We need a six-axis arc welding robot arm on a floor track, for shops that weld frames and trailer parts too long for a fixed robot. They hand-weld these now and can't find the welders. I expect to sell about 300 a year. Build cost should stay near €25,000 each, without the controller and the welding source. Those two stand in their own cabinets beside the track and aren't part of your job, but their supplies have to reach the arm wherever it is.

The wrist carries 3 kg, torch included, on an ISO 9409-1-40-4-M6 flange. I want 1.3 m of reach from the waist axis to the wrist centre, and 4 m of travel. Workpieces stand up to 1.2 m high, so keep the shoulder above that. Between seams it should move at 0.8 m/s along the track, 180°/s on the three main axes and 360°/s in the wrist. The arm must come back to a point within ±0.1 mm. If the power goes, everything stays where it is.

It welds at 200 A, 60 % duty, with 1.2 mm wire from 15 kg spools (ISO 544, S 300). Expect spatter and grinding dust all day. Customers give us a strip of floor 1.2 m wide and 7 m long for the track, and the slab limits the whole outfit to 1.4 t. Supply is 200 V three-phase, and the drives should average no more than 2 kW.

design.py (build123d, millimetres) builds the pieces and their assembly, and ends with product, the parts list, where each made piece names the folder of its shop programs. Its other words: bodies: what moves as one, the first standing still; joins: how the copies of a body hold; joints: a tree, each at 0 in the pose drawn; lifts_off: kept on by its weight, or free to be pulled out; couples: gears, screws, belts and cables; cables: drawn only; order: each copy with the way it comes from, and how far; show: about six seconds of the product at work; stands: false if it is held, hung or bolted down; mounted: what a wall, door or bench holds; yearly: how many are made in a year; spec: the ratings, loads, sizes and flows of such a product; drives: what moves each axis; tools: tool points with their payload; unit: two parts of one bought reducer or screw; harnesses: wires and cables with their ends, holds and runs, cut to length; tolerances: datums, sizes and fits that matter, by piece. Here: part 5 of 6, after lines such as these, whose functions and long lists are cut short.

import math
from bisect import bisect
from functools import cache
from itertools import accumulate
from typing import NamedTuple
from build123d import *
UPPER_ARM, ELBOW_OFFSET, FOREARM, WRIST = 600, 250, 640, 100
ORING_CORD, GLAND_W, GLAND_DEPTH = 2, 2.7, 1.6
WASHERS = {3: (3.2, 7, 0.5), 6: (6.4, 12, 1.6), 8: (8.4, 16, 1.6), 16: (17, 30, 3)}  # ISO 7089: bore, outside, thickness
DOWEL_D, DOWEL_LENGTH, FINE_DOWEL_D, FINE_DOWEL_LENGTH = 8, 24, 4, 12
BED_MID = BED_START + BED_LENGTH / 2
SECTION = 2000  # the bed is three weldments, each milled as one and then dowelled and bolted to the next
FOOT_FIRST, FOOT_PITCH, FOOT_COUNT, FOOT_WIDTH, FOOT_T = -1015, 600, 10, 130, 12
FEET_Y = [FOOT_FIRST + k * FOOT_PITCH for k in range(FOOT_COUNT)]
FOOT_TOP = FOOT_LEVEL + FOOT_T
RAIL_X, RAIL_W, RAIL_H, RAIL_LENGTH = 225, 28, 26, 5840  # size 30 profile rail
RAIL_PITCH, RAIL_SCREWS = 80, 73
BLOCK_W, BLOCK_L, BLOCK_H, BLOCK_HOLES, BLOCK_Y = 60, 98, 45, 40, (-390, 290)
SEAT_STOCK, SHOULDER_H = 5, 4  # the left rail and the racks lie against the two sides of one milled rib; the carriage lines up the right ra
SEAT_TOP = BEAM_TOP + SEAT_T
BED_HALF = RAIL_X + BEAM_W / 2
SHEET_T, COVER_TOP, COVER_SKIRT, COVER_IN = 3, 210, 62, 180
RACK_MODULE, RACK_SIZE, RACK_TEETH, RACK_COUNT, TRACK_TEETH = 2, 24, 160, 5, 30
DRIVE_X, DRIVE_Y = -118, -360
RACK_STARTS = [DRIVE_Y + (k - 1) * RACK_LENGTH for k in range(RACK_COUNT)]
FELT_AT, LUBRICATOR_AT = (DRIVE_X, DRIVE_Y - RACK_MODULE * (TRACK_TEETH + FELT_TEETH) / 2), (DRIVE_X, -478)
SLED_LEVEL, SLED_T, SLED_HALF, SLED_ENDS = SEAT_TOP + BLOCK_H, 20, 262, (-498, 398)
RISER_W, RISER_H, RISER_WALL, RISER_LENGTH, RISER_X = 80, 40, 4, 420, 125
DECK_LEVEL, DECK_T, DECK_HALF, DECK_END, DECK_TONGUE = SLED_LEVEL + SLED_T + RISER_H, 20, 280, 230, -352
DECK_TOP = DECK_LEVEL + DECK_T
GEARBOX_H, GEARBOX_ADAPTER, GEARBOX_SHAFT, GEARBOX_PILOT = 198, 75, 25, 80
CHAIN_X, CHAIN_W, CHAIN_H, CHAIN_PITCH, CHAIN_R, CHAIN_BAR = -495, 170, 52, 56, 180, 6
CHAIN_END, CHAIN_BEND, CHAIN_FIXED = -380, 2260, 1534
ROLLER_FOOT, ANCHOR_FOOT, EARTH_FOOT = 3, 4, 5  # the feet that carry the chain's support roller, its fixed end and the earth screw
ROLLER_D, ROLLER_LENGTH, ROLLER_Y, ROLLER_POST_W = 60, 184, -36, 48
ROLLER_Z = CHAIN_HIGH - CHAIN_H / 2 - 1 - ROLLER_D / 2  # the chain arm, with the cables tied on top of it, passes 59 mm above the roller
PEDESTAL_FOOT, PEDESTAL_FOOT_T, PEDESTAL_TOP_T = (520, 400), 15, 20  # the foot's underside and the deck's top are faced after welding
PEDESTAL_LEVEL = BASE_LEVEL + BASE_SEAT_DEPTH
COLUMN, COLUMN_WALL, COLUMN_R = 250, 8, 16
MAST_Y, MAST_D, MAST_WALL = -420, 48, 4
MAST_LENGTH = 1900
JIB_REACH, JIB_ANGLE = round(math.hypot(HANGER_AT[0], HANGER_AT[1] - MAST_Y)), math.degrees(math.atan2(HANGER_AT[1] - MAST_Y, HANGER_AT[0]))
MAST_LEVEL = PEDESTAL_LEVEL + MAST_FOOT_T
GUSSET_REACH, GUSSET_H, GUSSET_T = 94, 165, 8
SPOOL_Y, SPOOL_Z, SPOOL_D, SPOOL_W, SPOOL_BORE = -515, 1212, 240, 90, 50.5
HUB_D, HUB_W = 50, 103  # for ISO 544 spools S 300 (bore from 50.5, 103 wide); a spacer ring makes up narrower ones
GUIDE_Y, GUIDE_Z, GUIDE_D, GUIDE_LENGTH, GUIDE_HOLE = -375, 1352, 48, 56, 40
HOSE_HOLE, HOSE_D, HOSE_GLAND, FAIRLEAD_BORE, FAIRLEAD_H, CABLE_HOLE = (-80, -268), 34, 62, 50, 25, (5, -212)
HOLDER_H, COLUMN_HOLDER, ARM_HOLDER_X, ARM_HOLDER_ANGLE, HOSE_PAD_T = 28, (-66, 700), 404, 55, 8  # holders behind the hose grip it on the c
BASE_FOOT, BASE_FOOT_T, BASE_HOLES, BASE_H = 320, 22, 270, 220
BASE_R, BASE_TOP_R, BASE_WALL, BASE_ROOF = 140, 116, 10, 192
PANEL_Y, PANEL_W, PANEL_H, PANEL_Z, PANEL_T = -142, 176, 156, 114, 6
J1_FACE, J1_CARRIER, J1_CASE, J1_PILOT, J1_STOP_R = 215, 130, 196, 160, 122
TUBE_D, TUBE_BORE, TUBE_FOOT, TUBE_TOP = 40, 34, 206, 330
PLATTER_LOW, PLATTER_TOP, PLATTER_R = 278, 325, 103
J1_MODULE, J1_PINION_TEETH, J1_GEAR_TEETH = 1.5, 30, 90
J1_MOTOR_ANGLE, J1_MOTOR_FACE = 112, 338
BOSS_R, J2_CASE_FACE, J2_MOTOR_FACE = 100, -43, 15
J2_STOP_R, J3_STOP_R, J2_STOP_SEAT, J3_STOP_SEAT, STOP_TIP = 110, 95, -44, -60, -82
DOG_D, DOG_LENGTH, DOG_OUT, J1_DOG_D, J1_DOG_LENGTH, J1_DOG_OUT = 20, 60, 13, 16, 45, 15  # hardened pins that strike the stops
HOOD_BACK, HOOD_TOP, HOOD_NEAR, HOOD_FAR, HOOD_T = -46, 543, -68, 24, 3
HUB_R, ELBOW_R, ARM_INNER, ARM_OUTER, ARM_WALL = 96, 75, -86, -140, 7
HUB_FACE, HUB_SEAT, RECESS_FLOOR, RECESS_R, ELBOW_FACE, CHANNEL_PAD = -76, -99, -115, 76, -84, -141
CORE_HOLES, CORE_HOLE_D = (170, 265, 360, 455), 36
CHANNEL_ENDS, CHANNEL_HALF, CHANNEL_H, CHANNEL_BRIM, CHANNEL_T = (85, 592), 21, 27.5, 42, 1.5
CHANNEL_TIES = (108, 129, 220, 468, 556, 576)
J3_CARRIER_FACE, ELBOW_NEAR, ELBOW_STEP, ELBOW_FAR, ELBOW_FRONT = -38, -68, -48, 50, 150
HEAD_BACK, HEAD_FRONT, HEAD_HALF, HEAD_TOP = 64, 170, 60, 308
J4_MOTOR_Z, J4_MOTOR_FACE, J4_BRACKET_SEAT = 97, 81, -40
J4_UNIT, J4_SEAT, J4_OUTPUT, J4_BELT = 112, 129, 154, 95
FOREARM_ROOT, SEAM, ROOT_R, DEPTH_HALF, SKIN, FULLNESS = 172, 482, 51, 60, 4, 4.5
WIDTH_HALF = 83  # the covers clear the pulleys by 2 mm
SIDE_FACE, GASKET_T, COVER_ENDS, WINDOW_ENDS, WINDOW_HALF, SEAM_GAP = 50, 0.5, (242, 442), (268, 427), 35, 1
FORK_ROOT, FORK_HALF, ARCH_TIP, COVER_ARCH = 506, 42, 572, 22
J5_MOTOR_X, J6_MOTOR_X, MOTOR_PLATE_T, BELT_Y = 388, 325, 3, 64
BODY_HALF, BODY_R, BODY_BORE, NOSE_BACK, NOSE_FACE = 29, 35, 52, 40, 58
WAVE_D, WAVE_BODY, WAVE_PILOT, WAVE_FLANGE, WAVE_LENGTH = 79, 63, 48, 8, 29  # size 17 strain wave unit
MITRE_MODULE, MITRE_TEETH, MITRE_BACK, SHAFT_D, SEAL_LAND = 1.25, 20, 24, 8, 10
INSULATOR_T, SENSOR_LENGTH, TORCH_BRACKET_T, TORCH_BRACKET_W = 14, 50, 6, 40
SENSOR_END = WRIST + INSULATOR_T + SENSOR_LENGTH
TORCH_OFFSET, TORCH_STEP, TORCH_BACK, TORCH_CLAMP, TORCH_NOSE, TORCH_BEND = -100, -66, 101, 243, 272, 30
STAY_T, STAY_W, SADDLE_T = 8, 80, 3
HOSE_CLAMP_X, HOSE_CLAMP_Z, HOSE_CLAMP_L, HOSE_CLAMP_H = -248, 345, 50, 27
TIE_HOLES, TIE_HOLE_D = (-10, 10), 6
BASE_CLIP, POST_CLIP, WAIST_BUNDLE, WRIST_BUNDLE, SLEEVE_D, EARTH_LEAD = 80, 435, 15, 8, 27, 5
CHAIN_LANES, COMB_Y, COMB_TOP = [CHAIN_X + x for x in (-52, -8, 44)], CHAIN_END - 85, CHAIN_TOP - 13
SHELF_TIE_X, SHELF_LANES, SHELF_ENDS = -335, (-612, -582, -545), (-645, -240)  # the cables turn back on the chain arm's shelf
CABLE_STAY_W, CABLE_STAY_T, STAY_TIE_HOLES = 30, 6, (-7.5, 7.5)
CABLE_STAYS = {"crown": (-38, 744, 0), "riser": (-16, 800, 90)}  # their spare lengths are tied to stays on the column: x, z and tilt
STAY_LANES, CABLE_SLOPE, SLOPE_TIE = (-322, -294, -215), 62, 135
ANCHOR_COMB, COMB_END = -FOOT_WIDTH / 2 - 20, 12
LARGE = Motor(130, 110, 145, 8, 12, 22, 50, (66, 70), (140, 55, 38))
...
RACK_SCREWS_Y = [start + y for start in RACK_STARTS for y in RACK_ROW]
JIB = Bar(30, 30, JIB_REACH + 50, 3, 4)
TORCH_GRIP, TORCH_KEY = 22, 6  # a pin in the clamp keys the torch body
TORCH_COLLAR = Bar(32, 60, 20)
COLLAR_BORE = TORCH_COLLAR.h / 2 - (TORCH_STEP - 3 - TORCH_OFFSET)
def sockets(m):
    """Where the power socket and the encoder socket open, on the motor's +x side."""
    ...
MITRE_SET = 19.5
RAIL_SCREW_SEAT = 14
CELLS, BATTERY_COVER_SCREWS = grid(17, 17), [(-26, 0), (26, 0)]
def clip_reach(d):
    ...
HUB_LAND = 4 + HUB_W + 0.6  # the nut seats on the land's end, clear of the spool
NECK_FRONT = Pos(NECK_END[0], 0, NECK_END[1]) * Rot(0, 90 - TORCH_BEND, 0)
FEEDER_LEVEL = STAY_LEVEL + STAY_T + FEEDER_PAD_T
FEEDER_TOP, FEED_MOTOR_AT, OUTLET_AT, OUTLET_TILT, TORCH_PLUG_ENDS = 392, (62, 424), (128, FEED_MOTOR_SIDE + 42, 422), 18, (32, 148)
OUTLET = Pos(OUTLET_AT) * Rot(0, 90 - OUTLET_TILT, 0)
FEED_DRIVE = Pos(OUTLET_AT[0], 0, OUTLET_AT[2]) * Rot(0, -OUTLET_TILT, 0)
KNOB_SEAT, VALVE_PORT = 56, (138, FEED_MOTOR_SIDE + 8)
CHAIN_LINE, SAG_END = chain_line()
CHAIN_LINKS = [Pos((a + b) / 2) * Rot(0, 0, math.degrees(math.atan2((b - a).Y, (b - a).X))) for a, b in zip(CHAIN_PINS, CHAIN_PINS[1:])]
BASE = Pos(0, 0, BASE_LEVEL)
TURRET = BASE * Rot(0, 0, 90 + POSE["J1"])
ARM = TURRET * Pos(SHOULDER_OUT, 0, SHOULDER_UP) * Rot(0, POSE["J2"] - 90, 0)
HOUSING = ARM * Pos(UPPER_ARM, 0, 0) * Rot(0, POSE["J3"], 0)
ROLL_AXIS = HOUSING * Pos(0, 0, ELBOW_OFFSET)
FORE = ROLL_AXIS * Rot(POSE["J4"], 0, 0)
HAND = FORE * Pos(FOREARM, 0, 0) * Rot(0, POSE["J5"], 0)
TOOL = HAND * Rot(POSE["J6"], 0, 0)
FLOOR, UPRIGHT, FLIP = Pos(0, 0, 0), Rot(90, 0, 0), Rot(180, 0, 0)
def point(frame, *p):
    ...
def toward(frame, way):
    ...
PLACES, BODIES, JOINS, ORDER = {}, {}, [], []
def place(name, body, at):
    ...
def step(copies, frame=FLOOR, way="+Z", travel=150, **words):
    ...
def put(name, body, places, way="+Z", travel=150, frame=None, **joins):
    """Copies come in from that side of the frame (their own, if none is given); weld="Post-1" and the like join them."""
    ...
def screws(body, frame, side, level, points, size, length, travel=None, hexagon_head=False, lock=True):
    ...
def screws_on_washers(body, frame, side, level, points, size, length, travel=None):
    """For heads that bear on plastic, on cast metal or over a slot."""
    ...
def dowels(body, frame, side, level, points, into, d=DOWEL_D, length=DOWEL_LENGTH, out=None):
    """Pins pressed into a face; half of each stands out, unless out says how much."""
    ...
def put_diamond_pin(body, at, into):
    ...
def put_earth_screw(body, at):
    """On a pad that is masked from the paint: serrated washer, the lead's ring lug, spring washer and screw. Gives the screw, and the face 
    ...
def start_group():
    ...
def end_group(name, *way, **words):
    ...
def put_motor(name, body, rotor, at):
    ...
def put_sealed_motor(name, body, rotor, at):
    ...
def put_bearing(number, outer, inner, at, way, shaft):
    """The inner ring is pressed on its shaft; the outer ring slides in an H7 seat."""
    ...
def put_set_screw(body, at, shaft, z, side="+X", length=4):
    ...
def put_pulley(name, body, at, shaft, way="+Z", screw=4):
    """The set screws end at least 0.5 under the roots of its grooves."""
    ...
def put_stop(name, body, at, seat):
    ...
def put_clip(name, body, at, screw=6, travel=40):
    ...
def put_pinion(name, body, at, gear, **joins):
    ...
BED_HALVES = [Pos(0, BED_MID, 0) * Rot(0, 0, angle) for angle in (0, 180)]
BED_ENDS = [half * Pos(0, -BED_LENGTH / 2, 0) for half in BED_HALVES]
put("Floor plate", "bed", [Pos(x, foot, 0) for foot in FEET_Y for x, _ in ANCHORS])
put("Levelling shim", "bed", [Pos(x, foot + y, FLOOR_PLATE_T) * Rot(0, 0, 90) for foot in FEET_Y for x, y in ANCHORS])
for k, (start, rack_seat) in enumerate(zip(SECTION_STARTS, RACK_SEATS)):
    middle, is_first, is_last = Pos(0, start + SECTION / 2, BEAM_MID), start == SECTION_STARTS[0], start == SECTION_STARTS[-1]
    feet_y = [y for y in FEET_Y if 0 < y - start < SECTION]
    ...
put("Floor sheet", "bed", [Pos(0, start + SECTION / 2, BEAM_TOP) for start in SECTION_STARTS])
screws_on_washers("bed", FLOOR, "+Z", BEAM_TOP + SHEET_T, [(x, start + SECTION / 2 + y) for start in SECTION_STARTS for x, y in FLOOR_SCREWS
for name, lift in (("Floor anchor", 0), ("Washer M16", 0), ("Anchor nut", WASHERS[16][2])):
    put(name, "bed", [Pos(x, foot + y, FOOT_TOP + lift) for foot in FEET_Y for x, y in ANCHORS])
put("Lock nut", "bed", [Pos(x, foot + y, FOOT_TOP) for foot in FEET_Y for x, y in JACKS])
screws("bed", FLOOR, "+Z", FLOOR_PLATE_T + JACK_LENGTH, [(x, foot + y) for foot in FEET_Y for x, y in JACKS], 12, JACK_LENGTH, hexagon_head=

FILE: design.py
bed_earth = put_earth_screw("bed", on("+Z", FOOT_TOP, BED_EARTH[0], FEET_Y[EARTH_FOOT] + BED_EARTH[1], -90))
BED_CLIP_AT = on("+Z", FOOT_TOP, BED_CLIP[0], FEET_Y[EARTH_FOOT] + BED_CLIP[1], 180)
put_clip("Earth clip", "bed", BED_CLIP_AT, 8)
for x in (-RAIL_X, RAIL_X):
    rail, *blocks = step([place("Rail", "bed", Pos(x, BED_MID, SEAT_TOP)), *[place("Rail block", "carriage", Pos(x, y, SEAT_TOP) * Rot(0, 0, 180 * (y < 0))) for y in BLOCK_Y]])
    holes = [(x, BED_MID + y) for y in RAIL_ROW]
    covered = [p for p in holes if any(abs(p[1] - y) < BLOCK_L / 2 + 10 for y in BLOCK_Y)]
    for points in ([p for p in holes if p not in covered], covered):
        screws("bed", FLOOR, "+Z", SEAT_TOP + RAIL_SCREW_SEAT, points, 8, 30)
        put("Rail cap", "bed", [Pos(*p, SEAT_TOP + RAIL_H) for p in points], travel=20, press=rail)
    for under_blocks in ORDER[-2:]:
        under_blocks["aside"] = {block: [0, 2 * RAIL_PITCH, 0] for block in blocks}
put("Block O-ring", "carriage", [Pos(*p, SLED_LEVEL - GLAND_DEPTH / 2) for p in BLOCK_PORTS], travel=20)
for start in RACK_STARTS:
    put("Rack", "bed", Pos(0, start, SEAT_TOP))
screws("bed", FLOOR, "+Z", SEAT_TOP + RACK_SIZE, [(RACK_SCREW_X, y) for y in RACK_SCREWS_Y], 6, 35)
for end in BED_ENDS:
    put("Track buffer", "bed", [end * on("+Y", 0, *p) for p in TRACK_BUFFERS], travel=30)

# the carriage and its drive
DRIVE = on("-Z", SLED_LEVEL + SLED_T, DRIVE_X, DRIVE_Y)
TRACK_MOTOR = DRIVE * Pos(0, 0, -GEARBOX_H)
start_group()
put("Carriage plate", "carriage", Pos(0, 0, SLED_LEVEL - SEAT_STOCK))
for name, y, angle in zip(("Motor guard", "Striker plate"), SLED_ENDS, (0, 180)):
    put(name, "carriage", Pos(0, y, 0) * Rot(0, 0, angle) * UPRIGHT, frame=FLOOR, weld="Carriage plate-1")
JACK_BLOCK = on("+X", JACK_BLOCK_X, DRIVE_Y, SLED_LEVEL + SLED_T)
put("Jack block", "carriage", JACK_BLOCK, frame=FLOOR, weld="Carriage plate-1")
risers = put("Carriage riser", "carriage", [on("+Y", -RISER_LENGTH / 2, x, DECK_LEVEL - RISER_H / 2) for x in (-RISER_X, RISER_X)], frame=FLOOR, weld="Carriage plate-1")
put("Carriage deck", "carriage", Pos(0, 0, DECK_LEVEL), weld=risers)
step([place("Track gearbox", "carriage", DRIVE), place("Gearbox adapter", "carriage", DRIVE), place("Gearbox output", "track pinion", DRIVE), place("Gearbox input", "track rotor", TRACK_MOTOR)])
screws_on_washers("carriage", FLOOR, "+Z", SLED_LEVEL + SLED_T + 12, GEARBOX_SCREWS, 8, 30)
put("Jack nut", "carriage", [JACK_BLOCK * Pos(*p, FOOT_T) for p in JACK_SCREWS], travel=30)
screws("carriage", JACK_BLOCK, "+Z", 20, JACK_SCREWS, 6, 30)
put_pinion("Track pinion", "track pinion", DRIVE, TRACK_PINION, press="Gearbox output-1")
FELT = on("-Z", SLED_LEVEL - SEAT_STOCK, *FELT_AT)
step([place("Felt wheel axle", "carriage", FELT), place("Felt wheel", "felt wheel", FELT)], FELT, travel=60)
put("Screw plug", "carriage", Pos(0, 0, SLED_LEVEL - SEAT_STOCK) * on("-Y", SLED_ENDS[0], *GREASE_WAY[0]), travel=40)
put("Lubricator", "carriage", Pos(*LUBRICATOR_AT, SLED_LEVEL + SLED_T), travel=40)
end_group("carriage")
screws("carriage", FLOOR, "+Z", SLED_LEVEL + SLED_T, BLOCK_SCREWS, 8, 30)
put("Grease pipe", "carriage", [on("+Z", SLED_LEVEL + SLED_T, *p, turn) for p, turn in zip(BLOCK_PORTS, (-45, 45, -135, 135))], travel=40)
track_motor = put_motor("Large motor", "carriage", "track rotor", TRACK_MOTOR)
screws("carriage", TRACK_MOTOR, "-Z", -LARGE.flange, ring(4, LARGE.circle, 45), 8, 25)
for half in BED_HALVES:
    step([place("Rail cover", "bed", half * Pos(0, y, 0) * UPRIGHT) for y in row(3, SECTION)], path=[toward(half, (5, 0, 10)), [0, SECTION, 0], [0, 0, 200]])
    screws_on_washers("bed", half, "+X", BED_HALF + SHEET_T, [(a + b, COVER_SCREW_Z) for a in row(3, SECTION) for b in COVER_SCREW_ROW], 6, 12)
put("Chain arm", "carriage", UPRIGHT, frame=FLOOR)
screws("carriage", FLOOR, "+Z", DECK_TOP + CHAIN_ARM.t, ARM_SCREWS, 8, 25)
put("Chain anchor", "bed", Pos(0, FEET_Y[ANCHOR_FOOT], 0))
screws("bed", Pos(0, FEET_Y[ANCHOR_FOOT], 0), "+Z", FOOT_TOP + SHEET_T, CHAIN_MOUNT_SCREWS, 6, 12)
put("Energy chain", "carriage", FLOOR)
screws_on_washers("carriage", FLOOR, "+Z", CHAIN_SHELF + 5, CHAIN_SCREWS, 6, 12)
# The roller halves the upper run: its longest free span is 2 m.
ROLLER_STAND = Pos(CHAIN_X, FEET_Y[ROLLER_FOOT] + ROLLER_Y, 0)
ROLLER_AT = ROLLER_STAND * on("+X", -ROLLER_LENGTH / 2, 0, ROLLER_Z)
put("Roller post", "bed", [ROLLER_STAND * Rot(0, 0, angle) * UPRIGHT for angle in (0, 180)], frame=FLOOR)
screws("bed", ROLLER_STAND, "+Z", FOOT_TOP + ROLLER_POST.t, grid(*CHAIN_MOUNT), 6, 16)
step([place("Roller axle", "bed", ROLLER_AT), place("Support roller", "roller", ROLLER_AT)], path=[[0, 100, 0], [-300, 0, 0]])
for angle in (0, 180):
    screws("bed", ROLLER_STAND * Rot(0, 0, angle), "+X", ROLLER_LENGTH / 2 + ROLLER_POST.t, [(0, ROLLER_Z)], 8, 16)

# the pedestal
start_group()
put("Pedestal foot", "carriage", Pos(0, 0, DECK_TOP + PEDESTAL_FOOT_T) * FLIP, frame=FLOOR)
put("Pedestal column", "carriage", Pos(0, 0, DECK_TOP + PEDESTAL_FOOT_T), weld="Pedestal foot-1")
put("Pedestal top", "carriage", Pos(0, 0, PEDESTAL_LEVEL - PEDESTAL_TOP_T), weld="Pedestal column-1")
CABLE_STAY_AT = {name: Pos(x, 0, z) * Rot(0, tilt, 0) for name, (x, z, tilt) in CABLE_STAYS.items()}
for at in CABLE_STAY_AT.values():
    put("Cable stay", "carriage", at * Pos(0, 0, -CABLE_STAY_T), "-Y", weld="Pedestal column-1")
CABLE_SADDLE_AT = CABLE_STAY_AT["crown"] * Pos(CABLE_STAY_W + TIE_HOLE_D, 0, -CABLE_STAY_T - SHEET_T) * Rot(0, CABLE_SLOPE, 0)
put("Cable saddle", "carriage", CABLE_SADDLE_AT * UPRIGHT, "-Z", frame=FLOOR, weld="Cable stay-1")
dowels("carriage", BASE, "+Z", 0, BASE_PINS, "Pedestal top-1")
end_group("pedestal", FLOOR, "+X", 600)
dowels("carriage", FLOOR, "+Z", DECK_TOP, PEDESTAL_PINS, "Carriage deck-1")
put("Washer M16", "carriage", [Pos(*p, DECK_TOP + PEDESTAL_FOOT_T) for p in PEDESTAL_BOLTS], travel=30)
screws("carriage", FLOOR, "+Z", DECK_TOP + PEDESTAL_FOOT_T + WASHERS[16][2], PEDESTAL_BOLTS, 16, 40, hexagon_head=True)
put("Hose fairlead", "carriage", Pos(*HOSE_HOLE, PEDESTAL_LEVEL), press="Pedestal top-1")
COLUMN_HOLDER_AT = on("-Y", -COLUMN / 2, *COLUMN_HOLDER)
put("Hose holder", "carriage", COLUMN_HOLDER_AT, travel=40)

# J1: base, reducer and turret
# The flange of the cable tube and the faces of the three cycloidal carriers are set in flange sealant that is not drawn
WAIST, J1_MOTOR = Pos(0, 0, J1_FACE), TURRET * on("-Z", J1_MOTOR_FACE, *J1_MOTOR_AT, turn=-90)
start_group()
put("Base", "carriage", BASE)
put("Cable tube", "carriage", BASE)
screws("carriage", BASE, "+Z", TUBE_FOOT + 4, TUBE_SCREWS, 4, 12, 130)
mesh_turn = J1_MOTOR_ANGLE + (J1_MOTOR_ANGLE + 90) * J1_PINION_TEETH / J1_GEAR_TEETH + 180 / J1_GEAR_TEETH
step([place("J1 reducer carrier", "carriage", BASE * WAIST), place("J1 reducer case", "turret", TURRET * WAIST), place("J1 centre gear", "J1 gear", TURRET * WAIST * Rot(0, 0, mesh_turn))])
screws("carriage", BASE, "-Z", BASE_ROOF + 2, J1_CARRIER_SCREWS, 10, 40, 240)
end_group("base")
put("Washer M16", "carriage", [BASE * Pos(*p, BASE_SEATS[0].level) for p in BASE_BOLTS], travel=30)
screws("carriage", BASE, "+Z", BASE_SEATS[0].level + WASHERS[16][2], BASE_BOLTS, 16, 40, hexagon_head=True)
put_stop("Stop post", "carriage", BASE * Pos(*J1_STOP_SEAT.points[0], BASE_H), "Base-1")
put("Drain plug", "carriage", BASE * on("-Y", PANEL_Y, J1_DRAIN[0], J1_DRAIN_Z))
pedestal_earth = put_earth_screw("carriage", on("-Z", PEDESTAL_LEVEL - PEDESTAL_TOP_T, *PEDESTAL_EARTH, 180))
base_earth = put_earth_screw("carriage", BASE * on("+X", EARTH_PAD, *EARTH_AT, 180))
put("J1 O-ring", "turret", TURRET * Pos(0, 0, PLATTER_LOW + 3))
start_group()
put("Turret", "turret", TURRET)
put("Tube seal", "turret", TURRET * Pos(0, 0, SEAL_LEVEL), "-Z", press="Turret-1")
dowels("turret", TURRET, "-Z", PLATTER_LOW, [(J1_STOP_R, 0)], "Turret-1", J1_DOG_D, J1_DOG_LENGTH, J1_DOG_OUT)
end_group("turret")
screws("turret", TURRET, "+Z", TURRET_SEATS.level, TURRET_SCREWS, 8, 55)
start_group()
j1_motor = put_sealed_motor("Medium motor", "turret", "J1 rotor", J1_MOTOR)
put_pinion("J1 pinion", "J1 rotor", J1_MOTOR, J1_PINION)
end_group("J1 motor")
screws("turret", J1_MOTOR, "-Z", -MEDIUM.flange, ring(4, MEDIUM.circle, 45), 6, 20)
put("Grease nipple", "turret", [TURRET * on("+Z", PLATTER_TOP, *J1_GREASE), TURRET * on("+Z", EYE_SEAT, *J2_GREASE)])
put("Eye bolt", "turret", TURRET * on("+Z", EYE_SEAT, *EYE_AT))
for p in J2_BUFFERS:
    put_stop("Shoulder stop", "turret", TURRET * on("-Y", J2_STOP_SEAT, *p), "Turret-1")

# J2 and the upper arm
J2_REDUCER, J2_MOTOR = TURRET * on("-Y", J2_CASE_FACE, *SHOULDER), TURRET * on("-Y", J2_MOTOR_FACE, *SHOULDER, turn=180)
start_group()
step([place("J2 reducer case", "turret", J2_REDUCER), place("J2 reducer carrier", "upper arm", ARM * on("-Y", J2_CASE_FACE))])
put("J2 O-ring", "turret", J2_REDUCER * Pos(0, 0, -RV60.back / 2), "-Z")
end_group("J2 reducer", J2_REDUCER)
screws("turret", TURRET, "-Y", J2_CASE_FACE - RV60.flange, J2_CASE_SCREWS, 8, 40)
start_group()
j2_motor = put_sealed_motor("Large motor", "turret", "J2 rotor", J2_MOTOR)
put("J2 input gear", "J2 rotor", J2_MOTOR)
screws("J2 rotor", J2_MOTOR, "+Z", LARGE.reach + 20, [(0, 0)], 5, 30, 90)
end_group("J2 motor", TURRET, "+Y")
screws("turret", J2_MOTOR, "-Z", -LARGE.flange, ring(4, LARGE.circle, 45), 8, 25)
dowels("upper arm", ARM, "-Y", HUB_SEAT, [HUB_PIN], "J2 reducer carrier-1", out=HUB_PIN_OUT)
start_group()
put("Upper arm", "upper arm", ARM, "-Y")
dowels("upper arm", ARM, "+Y", ELBOW_FACE, DOGS, "Upper arm-1", DOG_D, DOG_LENGTH, DOG_OUT)
end_group("upper arm", ARM, "-Y")
screws_on_washers("upper arm", ARM, "-Y", RECESS_FLOOR, HUB_SCREWS, 8, 30)
put("Screw plug", "upper arm", [ARM * on("-Y", RECESS_FLOOR, *HUB_PLUG), ARM * on("-Y", ELBOW_PLUG_SEAT, *ELBOW_PLUG)])
put("Core plug", "upper arm", [ARM * on("+Y", ARM_INNER - 2, x) for x in CORE_HOLES], snap="Upper arm-1")

# J3 and the elbow housing
J3_REDUCER, J3_MOTOR = ARM * on("+Y", ELBOW_FACE, *ELBOW), HOUSING * on("-Y", ELBOW_FAR)
start_group()
step([place("J3 reducer case", "upper arm", J3_REDUCER), place("J3 reducer carrier", "elbow", HOUSING * on("+Y", ELBOW_FACE))])
put("J3 O-ring", "upper arm", J3_REDUCER * Pos(0, 0, -RV25.back / 2), "-Z")
end_group("J3 reducer", J3_REDUCER)
screws("upper arm", ARM, "+Y", ELBOW_FACE + RV25.flange, J3_CASE_SCREWS, 5, 30)
dowels("elbow", HOUSING, "+Y", J3_CARRIER_FACE, [J3_PIN], "J3 reducer carrier-1")
start_group()
put("Elbow housing", "elbow", HOUSING)
put_stop("Elbow stop", "elbow", HOUSING * on("-Y", J3_STOP_SEAT, *J3_BUFFER), "Elbow housing-1")
put("Port plug", "elbow", HOUSING * on("-Y", ELBOW_NEAR, *ELBOW_PORT), travel=30, press="Elbow housing-1")
put("Grease nipple", "elbow", HOUSING * on("-X", J3_GREASE, *J3_NIPPLE))
screws("elbow", HOUSING, "-Y", ELBOW_NEAR + 1.5, BLANK_SCREWS, 4, 6)
end_group("elbow housing", HOUSING, "+Y")
screws_on_washers("elbow", HOUSING, "+Y", J3_CARRIER_FACE + 14, J3_CARRIER_SCREWS, 8, 30, 120)
start_group()
j3_motor = put_sealed_motor("Medium motor", "elbow", "J3 rotor", J3_MOTOR)
put("J3 input gear", "J3 rotor", J3_MOTOR)
screws("J3 rotor", J3_MOTOR, "+Z", MEDIUM.reach + 20, [(0, 0)], 5, 30, 120)
end_group("J3 motor", HOUSING, "+Y", 170)
screws("elbow", J3_MOTOR, "-Z", -MEDIUM.flange, ring(4, MEDIUM.circle, 45), 6, 20)

# J4 and the forearm
ROLL_IN, ROLL_OUT, J4_MOTOR = ROLL_AXIS * on("+X", 0), FORE * on("+X", 0), HOUSING * on("+X", J4_MOTOR_FACE, 0, J4_MOTOR_Z)
start_group()
step([place("J4 reducer case", "elbow", ROLL_IN), place("J4 reducer output", "forearm", ROLL_OUT), place("J4 wave generator", "J4 input", ROLL_IN)])
put_pulley("J4 input pulley", "J4 input", ROLL_IN * Pos(0, 0, J4_BELT), 28, "-Z", screw=3)
end_group("J4 reducer", HOUSING, "-X", 100)
screws("elbow", HOUSING, "-X", J4_UNIT, J4_CASE_SCREWS, 4, 25, 90)
put("Bearing shim", "elbow", ROLL_IN * Pos(0, 0, J4_BEARING_X - J4_SHIM_T))
start_group()
put("J4 flange", "forearm", ROLL_OUT)
put_bearing(9008, "elbow", "forearm", ROLL_OUT * Pos(0, 0, J4_BEARING_X), "-Z", "J4 flange-1")
put_diamond_pin("forearm", ROLL_OUT * on("-Z", J4_OUTPUT, *J4_PIN[0], -J4_PIN_ANGLE), "J4 flange-1")
end_group("J4 flange", FORE, "+X")
screws("forearm", FORE, "+X", J4_OUTPUT + 8, J4_OUTPUT_SCREWS, 4, 16)
put("Presser ring", "elbow", ROLL_AXIS * on("-X", PRESSER_X + PRESSER_T), "-Z")
screws("elbow", ROLL_AXIS, "+X", PRESSER_X + PRESSER_T, PRESSER_SCREWS, 4, 12)
put("J4 sleeve", "forearm", ROLL_OUT, snap="J4 flange-1")
put("Forearm", "forearm", FORE, "+X")
screws("forearm", FORE, "+X", ROOT_SEAT, ROOT_SCREWS, 4, 18, 330)
start_group()
j4_motor = put_motor("Small motor", "elbow", "J4 rotor", J4_MOTOR)
put("J4 bracket", "elbow", HOUSING, "+X")
screws("elbow", J4_MOTOR, "+Z", J4_BRACKET.t, ring(4, SMALL.circle, 45), 4, 8)
put_pulley("J4 motor pulley", "J4 rotor", J4_MOTOR * Pos(0, 0, J4_BELT - J4_MOTOR_FACE), SMALL.shaft)
end_group("J4 motor", HOUSING, "+Y", 300)
screws("elbow", HOUSING, "+Y", J4_BRACKET_SEAT + J4_BRACKET.t, J4_BRACKET_SCREWS, 8, 16, 110)
# The wrist's leads run through this belt's loop: they are unplugged and drawn back when it is changed.
step([place("J4 belt", "elbow", HOUSING * on("+X", J4_BELT, 0, J4_MOTOR_Z, 90))], in_place="threaded")

# J5 and J6, built on the bench
BEND_IN, BEND_OUT = FORE * on("+Y", -SIDE_FACE - WAVE_FLANGE, FOREARM), HAND * on("+Y", -SIDE_FACE - WAVE_FLANGE)
CROSS, TWIST, TOOL_AXIS = HAND * on("+Y", 0, turn=180 / MITRE_TEETH), HAND * on("+X", 0), TOOL * on("+X", 0)
start_group()
put("Wrist housing", "forearm", FORE)
step([place("Wrist reducer case", "forearm", BEND_IN), place("Wrist flexspline", "wrist", BEND_OUT), place("Wrist wave generator", "J5 input", BEND_IN)], FORE, "-Y")
start_group()
put("J5 shaft", "J5 input", BEND_IN)

put_bearing(688, "forearm", "J5 input", BEND_IN * Pos(0, 0, -2.4), "-Z", "J5 shaft-1")
end_group("J5 shaft", BEND_IN, "-Z")
put("J5 spacer", "J5 input", BEND_IN, travel=60)
put_bearing(686, "wrist", "J5 input", BEND_IN * Pos(0, 0, J5_TAIL_BEARING[0]), "+Z", "J5 shaft-1")
screws_on_washers("J5 input", BEND_IN, "+Z", J5_TAIL_BEARING[1], [(0, 0)], 3, 8)
put("J5 bearing cap", "forearm", BEND_IN, "-Z")
screws("forearm", BEND_IN, "-Z", -3, WAVE_SCREWS, 4, 18)
j5_driven = put_pulley("Wrist pulley", "J5 input", FORE * on("-Y", -BELT_Y, FOREARM), SHAFT_D)
start_group()
put("Wrist body", "wrist", HAND)
put("Grease nipple", "wrist", HAND * on("+Z", MITRE_PORT_SEAT, *MITRE_PORT[0]))
put("Screw plug", "wrist", HAND * on("-Z", -MITRE_PORT_SEAT, *MITRE_PORT[0]))
put("Flexspline O-ring", "wrist", HAND * on("-Y", GLAND_DEPTH / 2 - BODY_HALF), travel=20)
end_group("wrist body", path=[toward(HAND, (0, 2, 0)), toward(HAND, (150, 0, 0))])
put("Bonded washer", "wrist", [HAND * on("+Y", 7 - BODY_HALF, *p) for p in WAVE_OUTPUT_SCREWS], travel=110)
screws("wrist", HAND, "+Y", 7 - BODY_HALF + BONDED_SEAL_T, WAVE_OUTPUT_SCREWS, 4, 16, 110)
start_group()
put("J6 shaft", "J6 input", TWIST)
put_bearing(688, "wrist", "J6 input", TWIST * Pos(0, 0, NOSE_FLOOR - 5), "-Z", "J6 shaft-1")
put("Bearing spacer", "wrist", TWIST, "-Z")
put_bearing(688, "wrist", "J6 input", TWIST * Pos(0, 0, BEARING_LIP), "-Z", "J6 shaft-1")
end_group("J6 shaft", TWIST)
step([place("Mitre gear", "J6 input", TWIST)], path=[toward(HAND, (-17, 0, 0)), toward(HAND, (0, 110, 0))])
put_set_screw("J6 input", TWIST, SHAFT_D, MITRE_SET)
start_group()
put("Cross shaft", "J6 cross shaft", CROSS)
put_bearing(688, "wrist", "J6 cross shaft", CROSS * Pos(0, 0, NOSE_FACE - 7.5), "-Z", "Cross shaft-1")
put("Trunnion", "wrist", HAND * on("+Y", 0), "-Z")
put_bearing(688, "wrist", "J6 cross shaft", CROSS * Pos(0, 0, BEARING_LIP), "-Z", "Cross shaft-1")
put("Cross shaft seal", "wrist", HAND * on("+Y", CROSS_SEAL), press="Trunnion-1")
put("Trunnion O-ring", "wrist", HAND * on("+Y", TRUNNION_RING), "-Z")
put("Mitre gear", "J6 cross shaft", CROSS, "-Z")
put_set_screw("J6 cross shaft", CROSS, SHAFT_D, MITRE_SET)
end_group("trunnion", HAND, "+Y")
screws("wrist", HAND, "+Y", BODY_HALF + 6, TRUNNION_SCREWS, 3, 12)
put_bearing(6810, "forearm", "wrist", FORE * on("+Y", TRUNNION_BEARING, FOREARM), "+Z", "Trunnion-1")
put("Bearing retainer", "forearm", FORE * on("+Y", SIDE_FACE, FOREARM))
screws("forearm", FORE, "+Y", SIDE_FACE + 2, RETAINER_SCREWS, 3, 8)
j6_driven = put_pulley("Wrist pulley", "J6 cross shaft", CROSS * Pos(0, 0, BELT_Y), SHAFT_D)
dowels("forearm", FORE, "-X", SEAM, SEAM_PINS, "Wrist housing-1", 6, 14)
end_group("wrist", FORE, "+X")
screws("forearm", FORE, "+X", FORK_ROOT - 5, SEAM_SCREWS, 6, 30)
NOSE = Pos(0, 0, NOSE_FACE)
put("Bearing disc", "wrist", TWIST * Pos(0, 0, NOSE_FLOOR))
put("Nose O-ring", "wrist", TWIST * Pos(0, 0, NOSE_FLOOR + 0.55))
start_group()
step([place("Wrist reducer case", "wrist", TWIST * NOSE), place("Wrist flexspline", "flange", TOOL_AXIS * NOSE), place("Wrist wave generator", "J6 input", TWIST * NOSE)], TWIST)
put("J6 shaft seal", "wrist", TWIST * NOSE * Pos(0, 0, -1.4), "-Z", 30, press="Wrist reducer case-2")
end_group("J6 reducer", TWIST)
screws("wrist", HAND, "+X", NOSE_FACE + WAVE_FLANGE, WAVE_SCREWS, 4, 16)
put("Wide washer", "J6 input", TWIST * NOSE * Pos(0, 0, GENERATOR[1]), travel=40)
screws("J6 input", TWIST * NOSE, "+Z", GENERATOR[1] + 1, [(0, 0)], 4, 8)
start_group()
put("Tool flange", "flange", TOOL_AXIS)
dowels("flange", TOOL, "+X", WRIST, TOOL_PIN, "Tool flange-1", 6, 14)
put("Flexspline O-ring", "flange", TOOL_AXIS * Pos(0, 0, J6_OUTPUT + GLAND_DEPTH / 2), "-Z", 20)
end_group("tool flange", TOOL_AXIS)
screws("flange", TOOL, "+X", J6_OUTPUT + 4, WAVE_OUTPUT_SCREWS, 4, 12)

# the harness is laid with its clips and channel off
put("Clip post", "forearm", FORE * on("+Y", 0, *CLIP_POST_AT), "-Z", press="Forearm-1")
put("Tube cap", "carriage", BASE * Pos(0, 0, TUBE_TOP), travel=25, press="Cable tube-1")
put("Harness post", "turret", TURRET * UPRIGHT, frame=TURRET)
screws("turret", TURRET, "+Z", PLATTER_TOP + BRACKET_T, POST_SCREWS, 4, 10)
put("Base bracket", "carriage", BASE * on("+X", 0), "-Y", 190, BASE)
screws("carriage", BASE, "-Y", BRACKET_SEAT - BRACKET_T, BRACKET_SCREWS, 4, 10)
put("Entry grommet", "elbow", HOUSING * on("+X", ELBOW_FRONT - 2, *ELBOW_ENTRY), press="Elbow housing-1")
# The clips on the J1 and J4 axes are closed with these joints at the middle of their ranges.
base_clip = put_clip("Cable clip", "carriage", BASE * on("-Y", CLIP_FACE, CLIP_SCREW, BASE_CLIP, 180), travel=190)
post_clip = put_clip("Cable clip", "turret", TURRET * on("-X", CLIP_FACE, -CLIP_SCREW, POST_CLIP))
TURRET_CLIP_AT, WRIST_CLIP_AT = TURRET * on("+Z", PLATTER_TOP, *TURRET_CLIP, TURRET_CLIP_TURN), FORE * on("+Y", CLIP_POST_END, *CLIP_POST_AT, turn=-90)
put_clip("Sleeve clip", "turret", TURRET_CLIP_AT, 8)
HOSE_PAD = ARM * on("-Y", CHANNEL_PAD - CHANNEL_H - CHANNEL_T, ARM_HOLDER_X)
start_group()
put("Arm channel", "upper arm", ARM * on("+X", 0, CHANNEL_PAD, 0, 90), "-Y", frame=ARM)
put("Hose pad", "upper arm", HOSE_PAD, weld="Arm channel-1")
end_group("arm channel", ARM, "-Y")
screws("upper arm", ARM, "-Y", CHANNEL_PAD - CHANNEL_T, CHANNEL_SCREWS, 6, 10)
step([place("Wrist clip", "forearm", WRIST_CLIP_AT)], path=[toward(FORE, (-40, 0, -20)), toward(FORE, (0, 110, 0))])
screws("forearm", WRIST_CLIP_AT, "+Z", 2, [(0, 0)], 4, 8, 100)

# the wrist motors and their belts
WRIST_MOTORS, wrist_motors, wrist_pulleys = {}, {}, {}
for axis, side, way, x, turn in (("J5", "-Y", -1, J5_MOTOR_X, -90), ("J6", "+Y", 1, J6_MOTOR_X, 0)):
    seat = FORE * on(side, way * SIDE_FACE, x)
    WRIST_MOTORS[axis] = seat * Rot(0, 0, turn)
    start_group()
    put("Motor plate", "forearm", seat)
    wrist_motors[axis] = put_motor("Wrist motor", "forearm", f"{axis} rotor", WRIST_MOTORS[axis])
    screws("forearm", seat, "-Z", -TINY.flange, ring(4, TINY.circle, 45), 3, 8)
    wrist_pulleys[axis] = put_pulley("Wrist pulley", f"{axis} rotor", FORE * on(side, way * BELT_Y, x, turn=turn), SHAFT_D)
    end_group(f"{axis} motor", seat)
    screws("forearm", seat, "+Z", MOTOR_PLATE_T, grid(*PLATE_HOLES), 4, 10)
    step([place(f"{axis} belt", "forearm", FORE * on(side, way * BELT_Y, x))], in_place="threaded")

# the connector plate
PANEL_IN = PANEL_Y - GASKET_T
PANEL_OUT, BOARD = PANEL_IN - PANEL_T, BASE * on("+Y", PANEL_IN + STANDOFF, *BOARD_AT)
BATTERY_BOX, CONNECTOR = BASE * on("-Y", PANEL_OUT, *BATTERY_AT), BASE * on("-Y", PANEL_OUT, *CONNECTOR_AT)
put("Panel gasket", "carriage", BASE * Pos(0, PANEL_Y, 0) * UPRIGHT)
start_group()
put("Connector plate", "carriage", BASE * Pos(0, PANEL_IN, 0) * UPRIGHT)
put("Base connector", "carriage", CONNECTOR)
screws("carriage", BASE, "-Y", PANEL_OUT - 4, grid(*CONNECTOR_HOLES, CONNECTOR_AT), 4, 10)
put("Battery box", "carriage", BATTERY_BOX)
screws("carriage", BATTERY_BOX, "+Z", 2.5, grid(*BATTERY_HOLES), 4, 8)
put("Air port", "carriage", BASE * on("-Y", PANEL_OUT, *AIR_AT))
put("Standoff", "carriage", [BASE * on("+Y", PANEL_IN, *p) for p in BOARD_POSTS])
put("Backup board", "carriage", BOARD)
screws("carriage", BOARD, "+Z", BOARD_T, BOARD_HOLES, 3, 6)
end_group("connector plate", BASE, "-Y")
screws("carriage", BASE, "-Y", PANEL_OUT, PANEL_SCREWS, 6, 16)
put("Cell", "carriage", [BATTERY_BOX * Pos(*p, -43.5) for p in CELLS])
put("Battery cover", "carriage", BATTERY_BOX * Pos(0, 0, 7))
screws("carriage", BATTERY_BOX, "+Z", 10, BATTERY_COVER_SCREWS, 4, 8, lock=False)

# covers
start_group()
put("Hood", "turret", TURRET * UPRIGHT)
put("Hood side", "turret", TURRET * Pos(0, HOOD_NEAR, 0) * UPRIGHT, weld="Hood-1")
end_group("hood", path=[toward(TURRET, (-45, 0, 0)), [0, 0, 260]])
screws("turret", TURRET, "-Y", HOOD_NEAR - HOOD_T, [HOOD_TAB], 5, 10)
screws("turret", TURRET, "+Z", PLATTER_TOP + HOOD_T, HOOD_SCREWS, 5, 8)
LID_OUT, BACK_LID_OUT = ELBOW_FAR + GASKET_T + LID_T, HEAD_BACK - GASKET_T - BACK_LID_T
put("Elbow gasket", "elbow", HOUSING * Pos(0, ELBOW_FAR + GASKET_T, 0) * UPRIGHT, "-Z", 220)
put("Elbow lid", "elbow", HOUSING * Pos(0, LID_OUT, 0) * UPRIGHT, "-Z", 220)
screws("elbow", HOUSING, "+Y", LID_OUT, ELBOW_LID_SCREWS, 4, 10)
put("Lid grommet", "elbow", HOUSING * on("+Y", LID_OUT, *LID_GROMMET), press="Elbow lid-1")
put("Back gasket", "elbow", HOUSING * on("+X", HEAD_BACK - GASKET_T), "-Z")
put("Back lid", "elbow", HOUSING * on("+X", BACK_LID_OUT), "-Z")
screws("elbow", HOUSING, "-X", BACK_LID_OUT, BACK_LID_SCREWS, 4, 10)
for cheek in (FORE, FORE * FLIP):
    for name in ("Forearm", "Wrist"):
        put(f"{name} gasket", "forearm", cheek * Pos(0, COVER_FACE, 0) * UPRIGHT, "-Z")
        put(f"{name} cover", "forearm", cheek, "+Y")
    screws("forearm", cheek, "+Y", COVER_SEAT, COVER_SCREWS[:8], 4, 16)
    screws("forearm", cheek, "+Y", COVER_SEAT + 14, COVER_SCREWS[8:], 4, 30)
    screws("forearm", cheek, "+Y", COVER_SEAT - 2, ARCH_SCREWS[:2], 4, 12)
    screws("forearm", cheek, "+Y", COVER_SEAT + 16, ARCH_SCREWS[2:], 4, 30)
    put("Screw plug", "forearm", cheek * on("+Y", WIDTH_HALF - 5, *ARCH_PLUG))

# mast and spool
MAST, SPINDLE = Pos(0, MAST_Y, MAST_LEVEL), on("+X", GUIDE_X, SPOOL_Y, SPOOL_Z)
start_group()
put("Mast foot", "carriage", Pos(0, MAST_Y, PEDESTAL_LEVEL))
put("Mast", "carriage", MAST, weld="Mast foot-1")
for angle in (0, 90, 180, 270):
    put("Mast gusset", "carriage", MAST * Rot(0, 0, angle) * Pos(0, GUSSET_T / 2, 0) * UPRIGHT, "+X", weld=["Mast foot-1", "Mast-1"])
put("Spool bracket", "carriage", on("+X", MAST_D / 2), weld="Mast-1")
end_group("mast")
screws("carriage", MAST, "+Z", 0, MAST_BOLTS, 10, 25, hexagon_head=True)
SWIVEL = MAST * Pos(0, 0, MAST_LENGTH) * Rot(0, 0, JIB_ANGLE)
BALANCER = SWIVEL * Pos(JIB_REACH, 0, JIB_PIN.outside[-1][1])
put("Jib bush", "carriage", SWIVEL, press="Mast-1")
start_group()
put("Jib pin", "jib", SWIVEL)
put("Jib", "jib", BALANCER * on("+X", 25 - JIB.length, 0, JIB.h / 2), frame=FLOOR, weld="Jib pin-1")
put("Balancer", "jib", BALANCER, "-Z")
screws_on_washers("jib", BALANCER, "+Z", JIB.h, [(0, 0)], 8, 45)
end_group("jib")
put("Wire guide", "carriage", on("+X", GUIDE_X, GUIDE_Y, GUIDE_Z))
screws("carriage", FLOOR, "-X", MAST_D / 2, [(GUIDE_Y, GUIDE_Z + z) for z in (-12, 12)], 6, 20)
put("Spool hub", "carriage", SPINDLE)
screws("carriage", FLOOR, "-X", MAST_D / 2, [(SPOOL_Y, SPOOL_Z)], 16, 30, hexagon_head=True)
step([place("Spool", "spool", SPINDLE * Pos(0, 0, 4.1)), place("Welding wire coil", "spool", SPINDLE * Pos(0, 0, 9.1))], SPINDLE)
put("Spool spacer", "carriage", SPINDLE * Pos(0, 0, HUB_LAND - HUB_W + SPOOL_W))
put("Spool hub nut", "carriage", SPINDLE * Pos(0, 0, HUB_LAND))

# feeder and hose stay
put("Feeder saddle", "elbow", HOUSING * on("+X", 0), frame=HOUSING)
put("Hose stay", "elbow", HOUSING * UPRIGHT, frame=HOUSING)
screws("elbow", HOUSING, "+Z", STAY_LEVEL + STAY_T, SADDLE_SCREWS, 6, 20)
start_group()
FEEDER_PARTS = {"Wire feeder": FLOOR, "Feed motor": FLOOR, "Feed roll cover": FEED_DRIVE, "Outlet nipple": OUTLET, "Gas valve": Pos(*VALVE_PORT, FEEDER_TOP)}
step([place(name, "elbow", HOUSING * at) for name, at in FEEDER_PARTS.items()])
put("Feeder pad", "elbow", HOUSING * Pos(0, 0, STAY_LEVEL + STAY_T), "-Z")
screws_on_washers("elbow", HOUSING, "-Z", FEEDER_LEVEL - 4, FEEDER_SCREWS, 6, 12)
end_group("feeder", HOUSING)
screws("elbow", HOUSING, "-Z", STAY_LEVEL, STAY_PAD_SCREWS, 6, 20)
TORCH_PLUG = HOUSING * OUTLET
put("Torch plug", "elbow", TORCH_PLUG)
HOSE_GRIP = HOUSING * on("+X", HOSE_CLAMP_X - HOSE_CLAMP_L / 2, 0, HOSE_CLAMP_Z + HOSE_CLAMP_H)
for angle in (0, 180):
    put("Hose clamp", "elbow", HOSE_GRIP * Rot(0, 0, angle) * Pos(0, -HOSE_CLAMP_H / 2, 0), frame=HOUSING)
screws_on_washers("elbow", HOUSING, "+Z", HOSE_CLAMP_Z + 2 * HOSE_CLAMP_H, [(HOSE_CLAMP_X, y) for _, y in HOSE_CLAMP_SCREWS], 6, 65)
ARM_HOLDER_AT = HOSE_PAD * Pos(0, 0, HOSE_PAD_T) * Rot(0, 0, ARM_HOLDER_ANGLE)
put("Hose holder", "upper arm", ARM_HOLDER_AT, travel=40)

# the torch
TORCH = TOOL * Pos(0, 0, TORCH_OFFSET)
TORCH_GRIP_AT, TIP = TORCH * on("+X", TORCH_CLAMP, 0, -COLLAR_BORE), TORCH * NECK_FRONT
put("Torch insulator", "flange", TOOL_AXIS)
screws_on_washers("flange", TOOL, "+X", WRIST + 4, TOOL_SCREWS, 6, 12)
dowels("flange", TOOL, "+X", WRIST + INSULATOR_T, SENSOR_PINS, "Torch insulator-1", FINE_DOWEL_D, FINE_DOWEL_LENGTH)
put("Collision sensor", "flange", TOOL_AXIS * Pos(0, 0, WRIST + INSULATOR_T))
screws("flange", TOOL, "+X", WRIST + INSULATOR_T + 22, SENSOR_SCREWS, 4, 30)
dowels("flange", TOOL, "+X", SENSOR_END, STEM_PINS[:1], "Collision sensor-1", FINE_DOWEL_D, FINE_DOWEL_LENGTH)
put_diamond_pin("flange", TOOL * on("+X", SENSOR_END, *STEM_PINS[1]), "Collision sensor-1")
put("Torch bracket", "flange", TOOL * UPRIGHT, "+X")
screws("flange", TOOL, "+X", SENSOR_END + TORCH_BRACKET_T, STEM_SCREWS, 6, 16)
start_group()
put("Torch clamp", "flange", TORCH_GRIP_AT)
dowels("flange", TORCH_GRIP_AT, "+Y", TORCH_COLLAR.h / 2, [(0, z) for z in TORCH_CLAMP_PINS], "Torch clamp-1", FINE_DOWEL_D, FINE_DOWEL_LENGTH)
dowels("flange", TORCH_GRIP_AT, "+X", TORCH_COLLAR.w / 2, [(COLLAR_BORE, TORCH_KEY)], "Torch clamp-1", FINE_DOWEL_D, 6, -0.3)
end_group("torch clamp", TOOL, "-Z")
screws("flange", TOOL, "+Z", TORCH_STEP + 3, [(TORCH_CLAMP + 10, y) for _, y in TORCH_CLAMP_SCREWS], 5, 16)
put("Torch body", "flange", TORCH * on("+X", 0), "-Z", 45, clamp="Torch clamp-1")
screws("flange", TORCH_GRIP_AT, "+X", TORCH_COLLAR.w / 2, [(-21, 10)], 5, 30)
put("Collet nut", "flange", TORCH * on("+X", 0))
start_group()
step([place("Torch neck", "flange", TORCH), place("Nozzle bush", "flange", TIP)])
JOINS.append(["Torch neck-1", "Collet nut-1", "clamp"])
put("Tip holder", "flange", TIP)
step([place("Neck liner", "flange", TORCH)], in_place="threaded")
put("Contact tip", "flange", TIP)
put("Gas nozzle", "flange", TIP)
end_group("torch neck", TOOL, "+X")


# ================================================================ harnesses
def plug(copy, by, frame, at, out, row=None, **words):
    return {"on": copy, "by": by, "at": point(frame, *at), "out": toward(frame, out), **({"row": toward(frame, row)} if row else {}), **words}


def hold(frame, at, along, **words):
    return {"at": point(frame, *at), "along": toward(frame, along), **words}


def led(frame, *points):
    return [point(frame, *p) for p in points]


def earth_lug(screw, face):
    return plug(screw, "ring M6", face, (0, 0, 0), "+X", "+Z")


def motor_plugs(axis, motor, m, frame, row="+Z", **words):
    kinds, out = (("M17 6", "M12 8"), "+X") if m.side > 60 else (("Micro-Fit 2x3", "JST GH 7"), "+Y")
    return {f"{axis} {name}": plug(motor[0].replace("stator", part), kind, frame, at, out, row, keyed=f"label {axis}", **words)
            for name, part, kind, at in zip(("power", "encoder"), ("brake", "encoder"), kinds, sockets(m))}


EARTH_WIRE = "6 mm2 flex green-yellow"
POWER_CORES = (("U", "brown"), ("V", "black"), ("W", "grey"), ("PE", "green-yellow"), ("BK+", "red"), ("BK-", "blue"))
ENCODER_CORES = (("5V", "red"), ("0V", "black"), ("D+", "white"), ("D-", "green"), ("SCREEN", "grey"))

MOTOR_LEADS = {"J1": (18, 6), "J2": (16, 9), "J3": (18, 6), "J4": (22, 1.6), "J5": (22, 1), "J6": (22, 1)}  # AWG, amps
# Between the clips on the J1 and J4 axes the wires and cables lie loose (on J1 in a wide braid) and twist one by one: 480 and 530 degrees a metre, of the 570 that the encoder cable bears.
# Each encoder's screen has a contact at both ends. The phases of J1 to J3 are on the base's 40 A contacts.
ARM_WIRES, ARM_CABLES, AXIS_PINS = [], [], len(POWER_CORES + ENCODER_CORES)
for k, (axis, (gauge, amps)) in enumerate(MOTOR_LEADS.items()):
    for pin, (net, colour) in enumerate(POWER_CORES, 1):
        size, load = (24, 0.6) if pin > 4 else (gauge, 0 if net == "PE" else amps)
        ARM_WIRES.append([net if net == "PE" else f"{axis}_{net}", f"base.{AXIS_PINS * k + pin}", f"{axis} power.{pin}", f"AWG{size} PTFE torsion robot wire 600 V {colour}", load])
    for pin, (net, colour) in enumerate((("VBAT", "orange"), ("GND", "white")), 1):
        ARM_WIRES.append([net, f"backup.{2 * k + pin}", f"{axis} encoder.{len(ENCODER_CORES) + pin}", f"AWG26 PTFE torsion robot wire {colour}", 0.001])
    ARM_CABLES.append({"kind": "2x2x0.08 screened torsion robot cable with drain wire", "d": 3.5, "from": "base", "to": f"{axis} encoder",
                       "cores": [[f"{axis}_{net}", str(AXIS_PINS * k + len(POWER_CORES) + pin), str(pin), colour, 0.1] for pin, (net, colour) in enumerate(ENCODER_CORES, 1)]})
CONTACTS = {str(AXIS_PINS * k + pin + 1): point(CONNECTOR, u, v, -12) for k, v in enumerate(row(6, 4.5)) for pin, u in enumerate(row(AXIS_PINS, 4.5))}
CHANNEL_Y = CHANNEL_PAD - CHANNEL_H + SLEEVE_D / 2 + 0.7

ARM_HARNESS = {
    "name": "Arm", "after": "Entry grommet-1",
    "ends": {
        "base": plug("Base connector-1", "lead", CONNECTOR, (0, 0, -12), "-Z", pins=CONTACTS),
        "backup": {"board": "Backup board-1", "ref": "J2"},
        **motor_plugs("J1", j1_motor, MEDIUM, J1_MOTOR), **motor_plugs("J2", j2_motor, LARGE, J2_MOTOR),
        **motor_plugs("J3", j3_motor, MEDIUM, J3_MOTOR, after="Lid grommet-1"), **motor_plugs("J4", j4_motor, SMALL, J4_MOTOR),
        **motor_plugs("J5", wrist_motors["J5"], TINY, WRIST_MOTORS["J5"]), **motor_plugs("J6", wrist_motors["J6"], TINY, WRIST_MOTORS["J6"]),
    },
    "holds": {
        "base fork": hold(BASE, (58, -62, 95), "-Z"),
        "base clip": hold(BASE, (0, 0, BASE_CLIP), "+Z", by=base_clip, after=base_clip),
        "post clip": hold(TURRET, (0, 0, POST_CLIP), "+Z", by=post_clip, after=post_clip),
        "turret fork": hold(TURRET, (0, 0, POST_CLIP + 35), "+Z"),
        "J1 fork": hold(TURRET, (-20, 150, 560), "+Y"),
        "J2 fork": hold(TURRET, (-45, 225, 550), "+Y"),
        "sleeve clip": hold(TURRET_CLIP_AT, (clip_reach(SLEEVE_D), 0, SLEEVE_D / 2 + 2), "-Y", by="Sleeve clip-1", after="Sleeve clip-1"),
        **{f"tie {x}": hold(ARM, (x, CHANNEL_Y, 0), "+X", tie="Arm channel-1", after="@arm channel") for x in CHANNEL_TIES},
        "entry": hold(HOUSING, (ELBOW_FRONT - 4, *ELBOW_ENTRY), "-X", by="Entry grommet-1"),
        "elbow fork": hold(HOUSING, (121, 25, 106), (-1, 0.45, -0.15)),
        "lid": hold(HOUSING, spot("+Y", LID_OUT, *LID_GROMMET), "+Y", by="Lid grommet-1", after="Lid grommet-1"),
        "J3 fork": hold(HOUSING, (130, 135, 80), "+Y"),
        "J4 fork": hold(HOUSING, (45, 41, 118), "-X"),
        **{f"neck tie {z}": hold(HOUSING, (HEAD_BACK + 7.2 + WRIST_BUNDLE / 2, NECK_TIE_Y, z), "+Z", tie="Elbow housing-1") for z in NECK_TIES},
        "wrist clip": hold(WRIST_CLIP_AT, (clip_reach(WRIST_BUNDLE), 0, WRIST_BUNDLE / 2 + 2), "+Y", by="Wrist clip-1", after="Wrist clip-1"),
        "wrist fork": hold(FORE, (468, 0, 2), "-Z"),
    },
    "runs": [
        {"via": ["base", 120, "base fork", 180, *led(BASE, (55, -55, 45), (28, -26, 22)), "base clip"], "cover": "ties"},
        {"via": ["backup", 90, *led(BASE, (42, -90, 120)), "base fork"], "cover": "ties"},
        {"via": ["base clip", POST_CLIP - BASE_CLIP + 6, *led(BASE, (0, 0, TUBE_FOOT), (0, 0, TUBE_TOP)), "post clip"], "cover": "braid"},
        {"via": ["post clip", 35, "turret fork"], "cover": "sleeve"},
        {"via": ["turret fork", 255, *led(TURRET, (-10, -28, 505), (-24, -52, 470), (-36, -52, 385)), "sleeve clip"], "cover": "grey sleeve"},
        {"via": ["turret fork", 200, *led(TURRET, (0, 26, 518), (-8, 80, 548)), "J1 fork", 85, "J2 fork"], "cover": "braid"},
        *({"via": run, "cover": "sleeve"} for run in (
            ["J1 fork", 205, *led(TURRET, (-30, 235, 510)), "J1 power"], ["J1 fork", 110, *led(TURRET, (-28, 192, 532)), "J1 encoder"],
            ["J2 fork", 140, "J2 power"], ["J2 fork", 160, "J2 encoder"], ["J3 fork", 105, "J3 power"], ["J3 fork", 140, "J3 encoder"])),
        {"via": ["sleeve clip", 335, *led(TURRET, (30, -118, 332), (72, -152, 335), (108, -172, 385), (145, -170, 435), (190, -160, 455)), f"tie {CHANNEL_TIES[0]}",
                 *(word for a, b in zip(CHANNEL_TIES, CHANNEL_TIES[1:]) for word in (b - a, f"tie {b}")),
                 392, *led(HOUSING, (4, -162, 22), (42, -152, 42), (100, -120, 52), (152, -80, 74), (174, -36, 100), (171, 8, 112)), "entry"], "cover": f"grey sleeve {SLEEVE_D - 1}"},
        ["entry", 26, "elbow fork", 110, *led(HOUSING, (98, 38, 112), (82, 33, 140)), f"neck tie {NECK_TIES[0]}", NECK_TIES[1] - NECK_TIES[0], f"neck tie {NECK_TIES[1]}",
         420, *led(HOUSING, (79, 5, 234), (108, 0, ELBOW_OFFSET), (160, 0, ELBOW_OFFSET)), *led(FORE, (240, 0, 14), (310, 0, 32)), "wrist clip", 50, "wrist fork"],
        ["elbow fork", 45, "lid"], {"via": ["lid", 95, "J3 fork"], "cover": "sleeve"},
        ["elbow fork", 85, *led(HOUSING, (83, 41, 114)), "J4 fork"],
        ["J4 fork", 45, "J4 power"], ["J4 fork", 78, "J4 encoder"], ["wrist fork", 85, "J5 power"], ["wrist fork", 95, "J5 encoder"],
        ["wrist fork", 160, *led(FORE, (430, -10, -36), (375, -16, -38)), "J6 power"], ["wrist fork", 160, *led(FORE, (430, -20, -34), (378, -32, -34)), "J6 encoder"],
    ],
    "wires": ARM_WIRES, "cables": ARM_CABLES,
}
BATTERY_LEAD = {
    "name": "Battery", "after": "Backup board-1",
    "ends": {"box": plug("Battery box-1", "lead", BATTERY_BOX, (20, 8, -38), "+X", "+Y"), "board": {"board": "Backup board-1", "ref": "J1"}},
    "runs": [{"via": ["box", 45, "board"], "cover": "twisted"}],
    "wires": [["+6V", "box.1", "board.1", "AWG24 red", 0.01], ["GND", "box.2", "board.2", "AWG24 black", 0.01]],
}


def through_chain(lane, d, cover="ties"):
    """The end toward the cabinet, the ties on the chain and on the chain arm's shelf, and the runs as far as the moving comb."""
    # The cables are tied on the anchor's comb too
    x, y, z = CHAIN_LANES[lane], FEET_Y[ANCHOR_FOOT] + ANCHOR_COMB, FOOT_TOP + SHEET_T + CHAIN_BAR + d / 2
    sag = [[x, link.position.X, link.position.Y - CHAIN_H / 2 + CHAIN_BAR + d / 2] for link in CHAIN_LINKS[:round((SAG_END - CHAIN_END) / CHAIN_PITCH)]]
    ties = {"crossbar": hold(FLOOR, sag[-1], "+Y", tie="Energy chain-1"), "comb": hold(FLOOR, (x, COMB_Y, COMB_TOP + d / 2), "+Y", tie="Energy chain-1"),
            "shelf": hold(FLOOR, (SHELF_TIE_X, SHELF_LANES[lane], CHAIN_SHELF + d / 2), "+X", tie="Chain arm-1")}
    runs = [{"via": ["cabinet", round(2 * CHAIN_BEND - sag[-1][1] - y + math.pi * CHAIN_R), "crossbar"], "chain": True},
            {"via": ["crossbar", round(sag[-1][1] - COMB_Y + 5), *sag[-3::-2], "comb"], "cover": cover}]
    return {"by": "open", "at": [x, y, z], "out": [0, 1, 0]}, ties, runs


def over_saddle(lane, d):
    return {"crown": hold(CABLE_STAY_AT["crown"], (0, STAY_LANES[lane], d / 2), "+X", tie="Cable stay-1"),
            "slope": hold(CABLE_SADDLE_AT, (SLOPE_TIE, STAY_LANES[lane], SHEET_T + d / 2), "+X", tie="Cable saddle-1")}


def cores(axis, nets, *amps):
    return [[net if net == "PE" else f"{axis}_{net}", f"{axis} {net}", str(pin), colour, load] for pin, ((net, colour), load) in enumerate(zip(nets, amps), 1)]


cabinet, chain_ties, chain_runs = through_chain(0, 18.5)
TRACK_CABLES = {
    "name": "Track motor",
    "ends": {"cabinet": cabinet, **motor_plugs("track", track_motor, LARGE, TRACK_MOTOR, "+Y", exit=[0, 0, -1])},
    "holds": {**chain_ties, **over_saddle(0, 18.5)},
    "runs": [*chain_runs,
             {"via": ["comb", 285, [-495, -570, 463], "shelf", 615, [-250, -565, 460], [-218, -460, 464], [-205, -360, 515], [-172, -322, 644], [-108, -320, 731], "crown",
                      184, [20, STAY_LANES[0], 721], "slope"], "cover": "ties"},
             ["slope", 450, [96, -326, 520], [85, -338, 425], [35, -350, 385], [-5, -358, 420], "track power"],
             ["slope", 580, [120, -320, 520], [110, -320, 415], [30, -324, 380], [-35, -330, 470], [-42, -335, 550], "track encoder"]],
    "cables": [{"kind": "6x1.5 screened chain cable 600 V orange", "d": 10, "from": "cabinet", "to": "track power", "cores": cores("J7", POWER_CORES, 9, 9, 9, 0, 0.8, 0.8)},
               {"kind": "3x2x0.5 screened chain cable with drain wire, black", "d": 8.5, "from": "cabinet", "to": "track encoder",
                "cores": cores("J7", (*ENCODER_CORES, ("6V", "orange"), ("GND", "blue")), *[0.1] * 7)}],
}
cabinet, chain_ties, chain_runs = through_chain(1, 24)
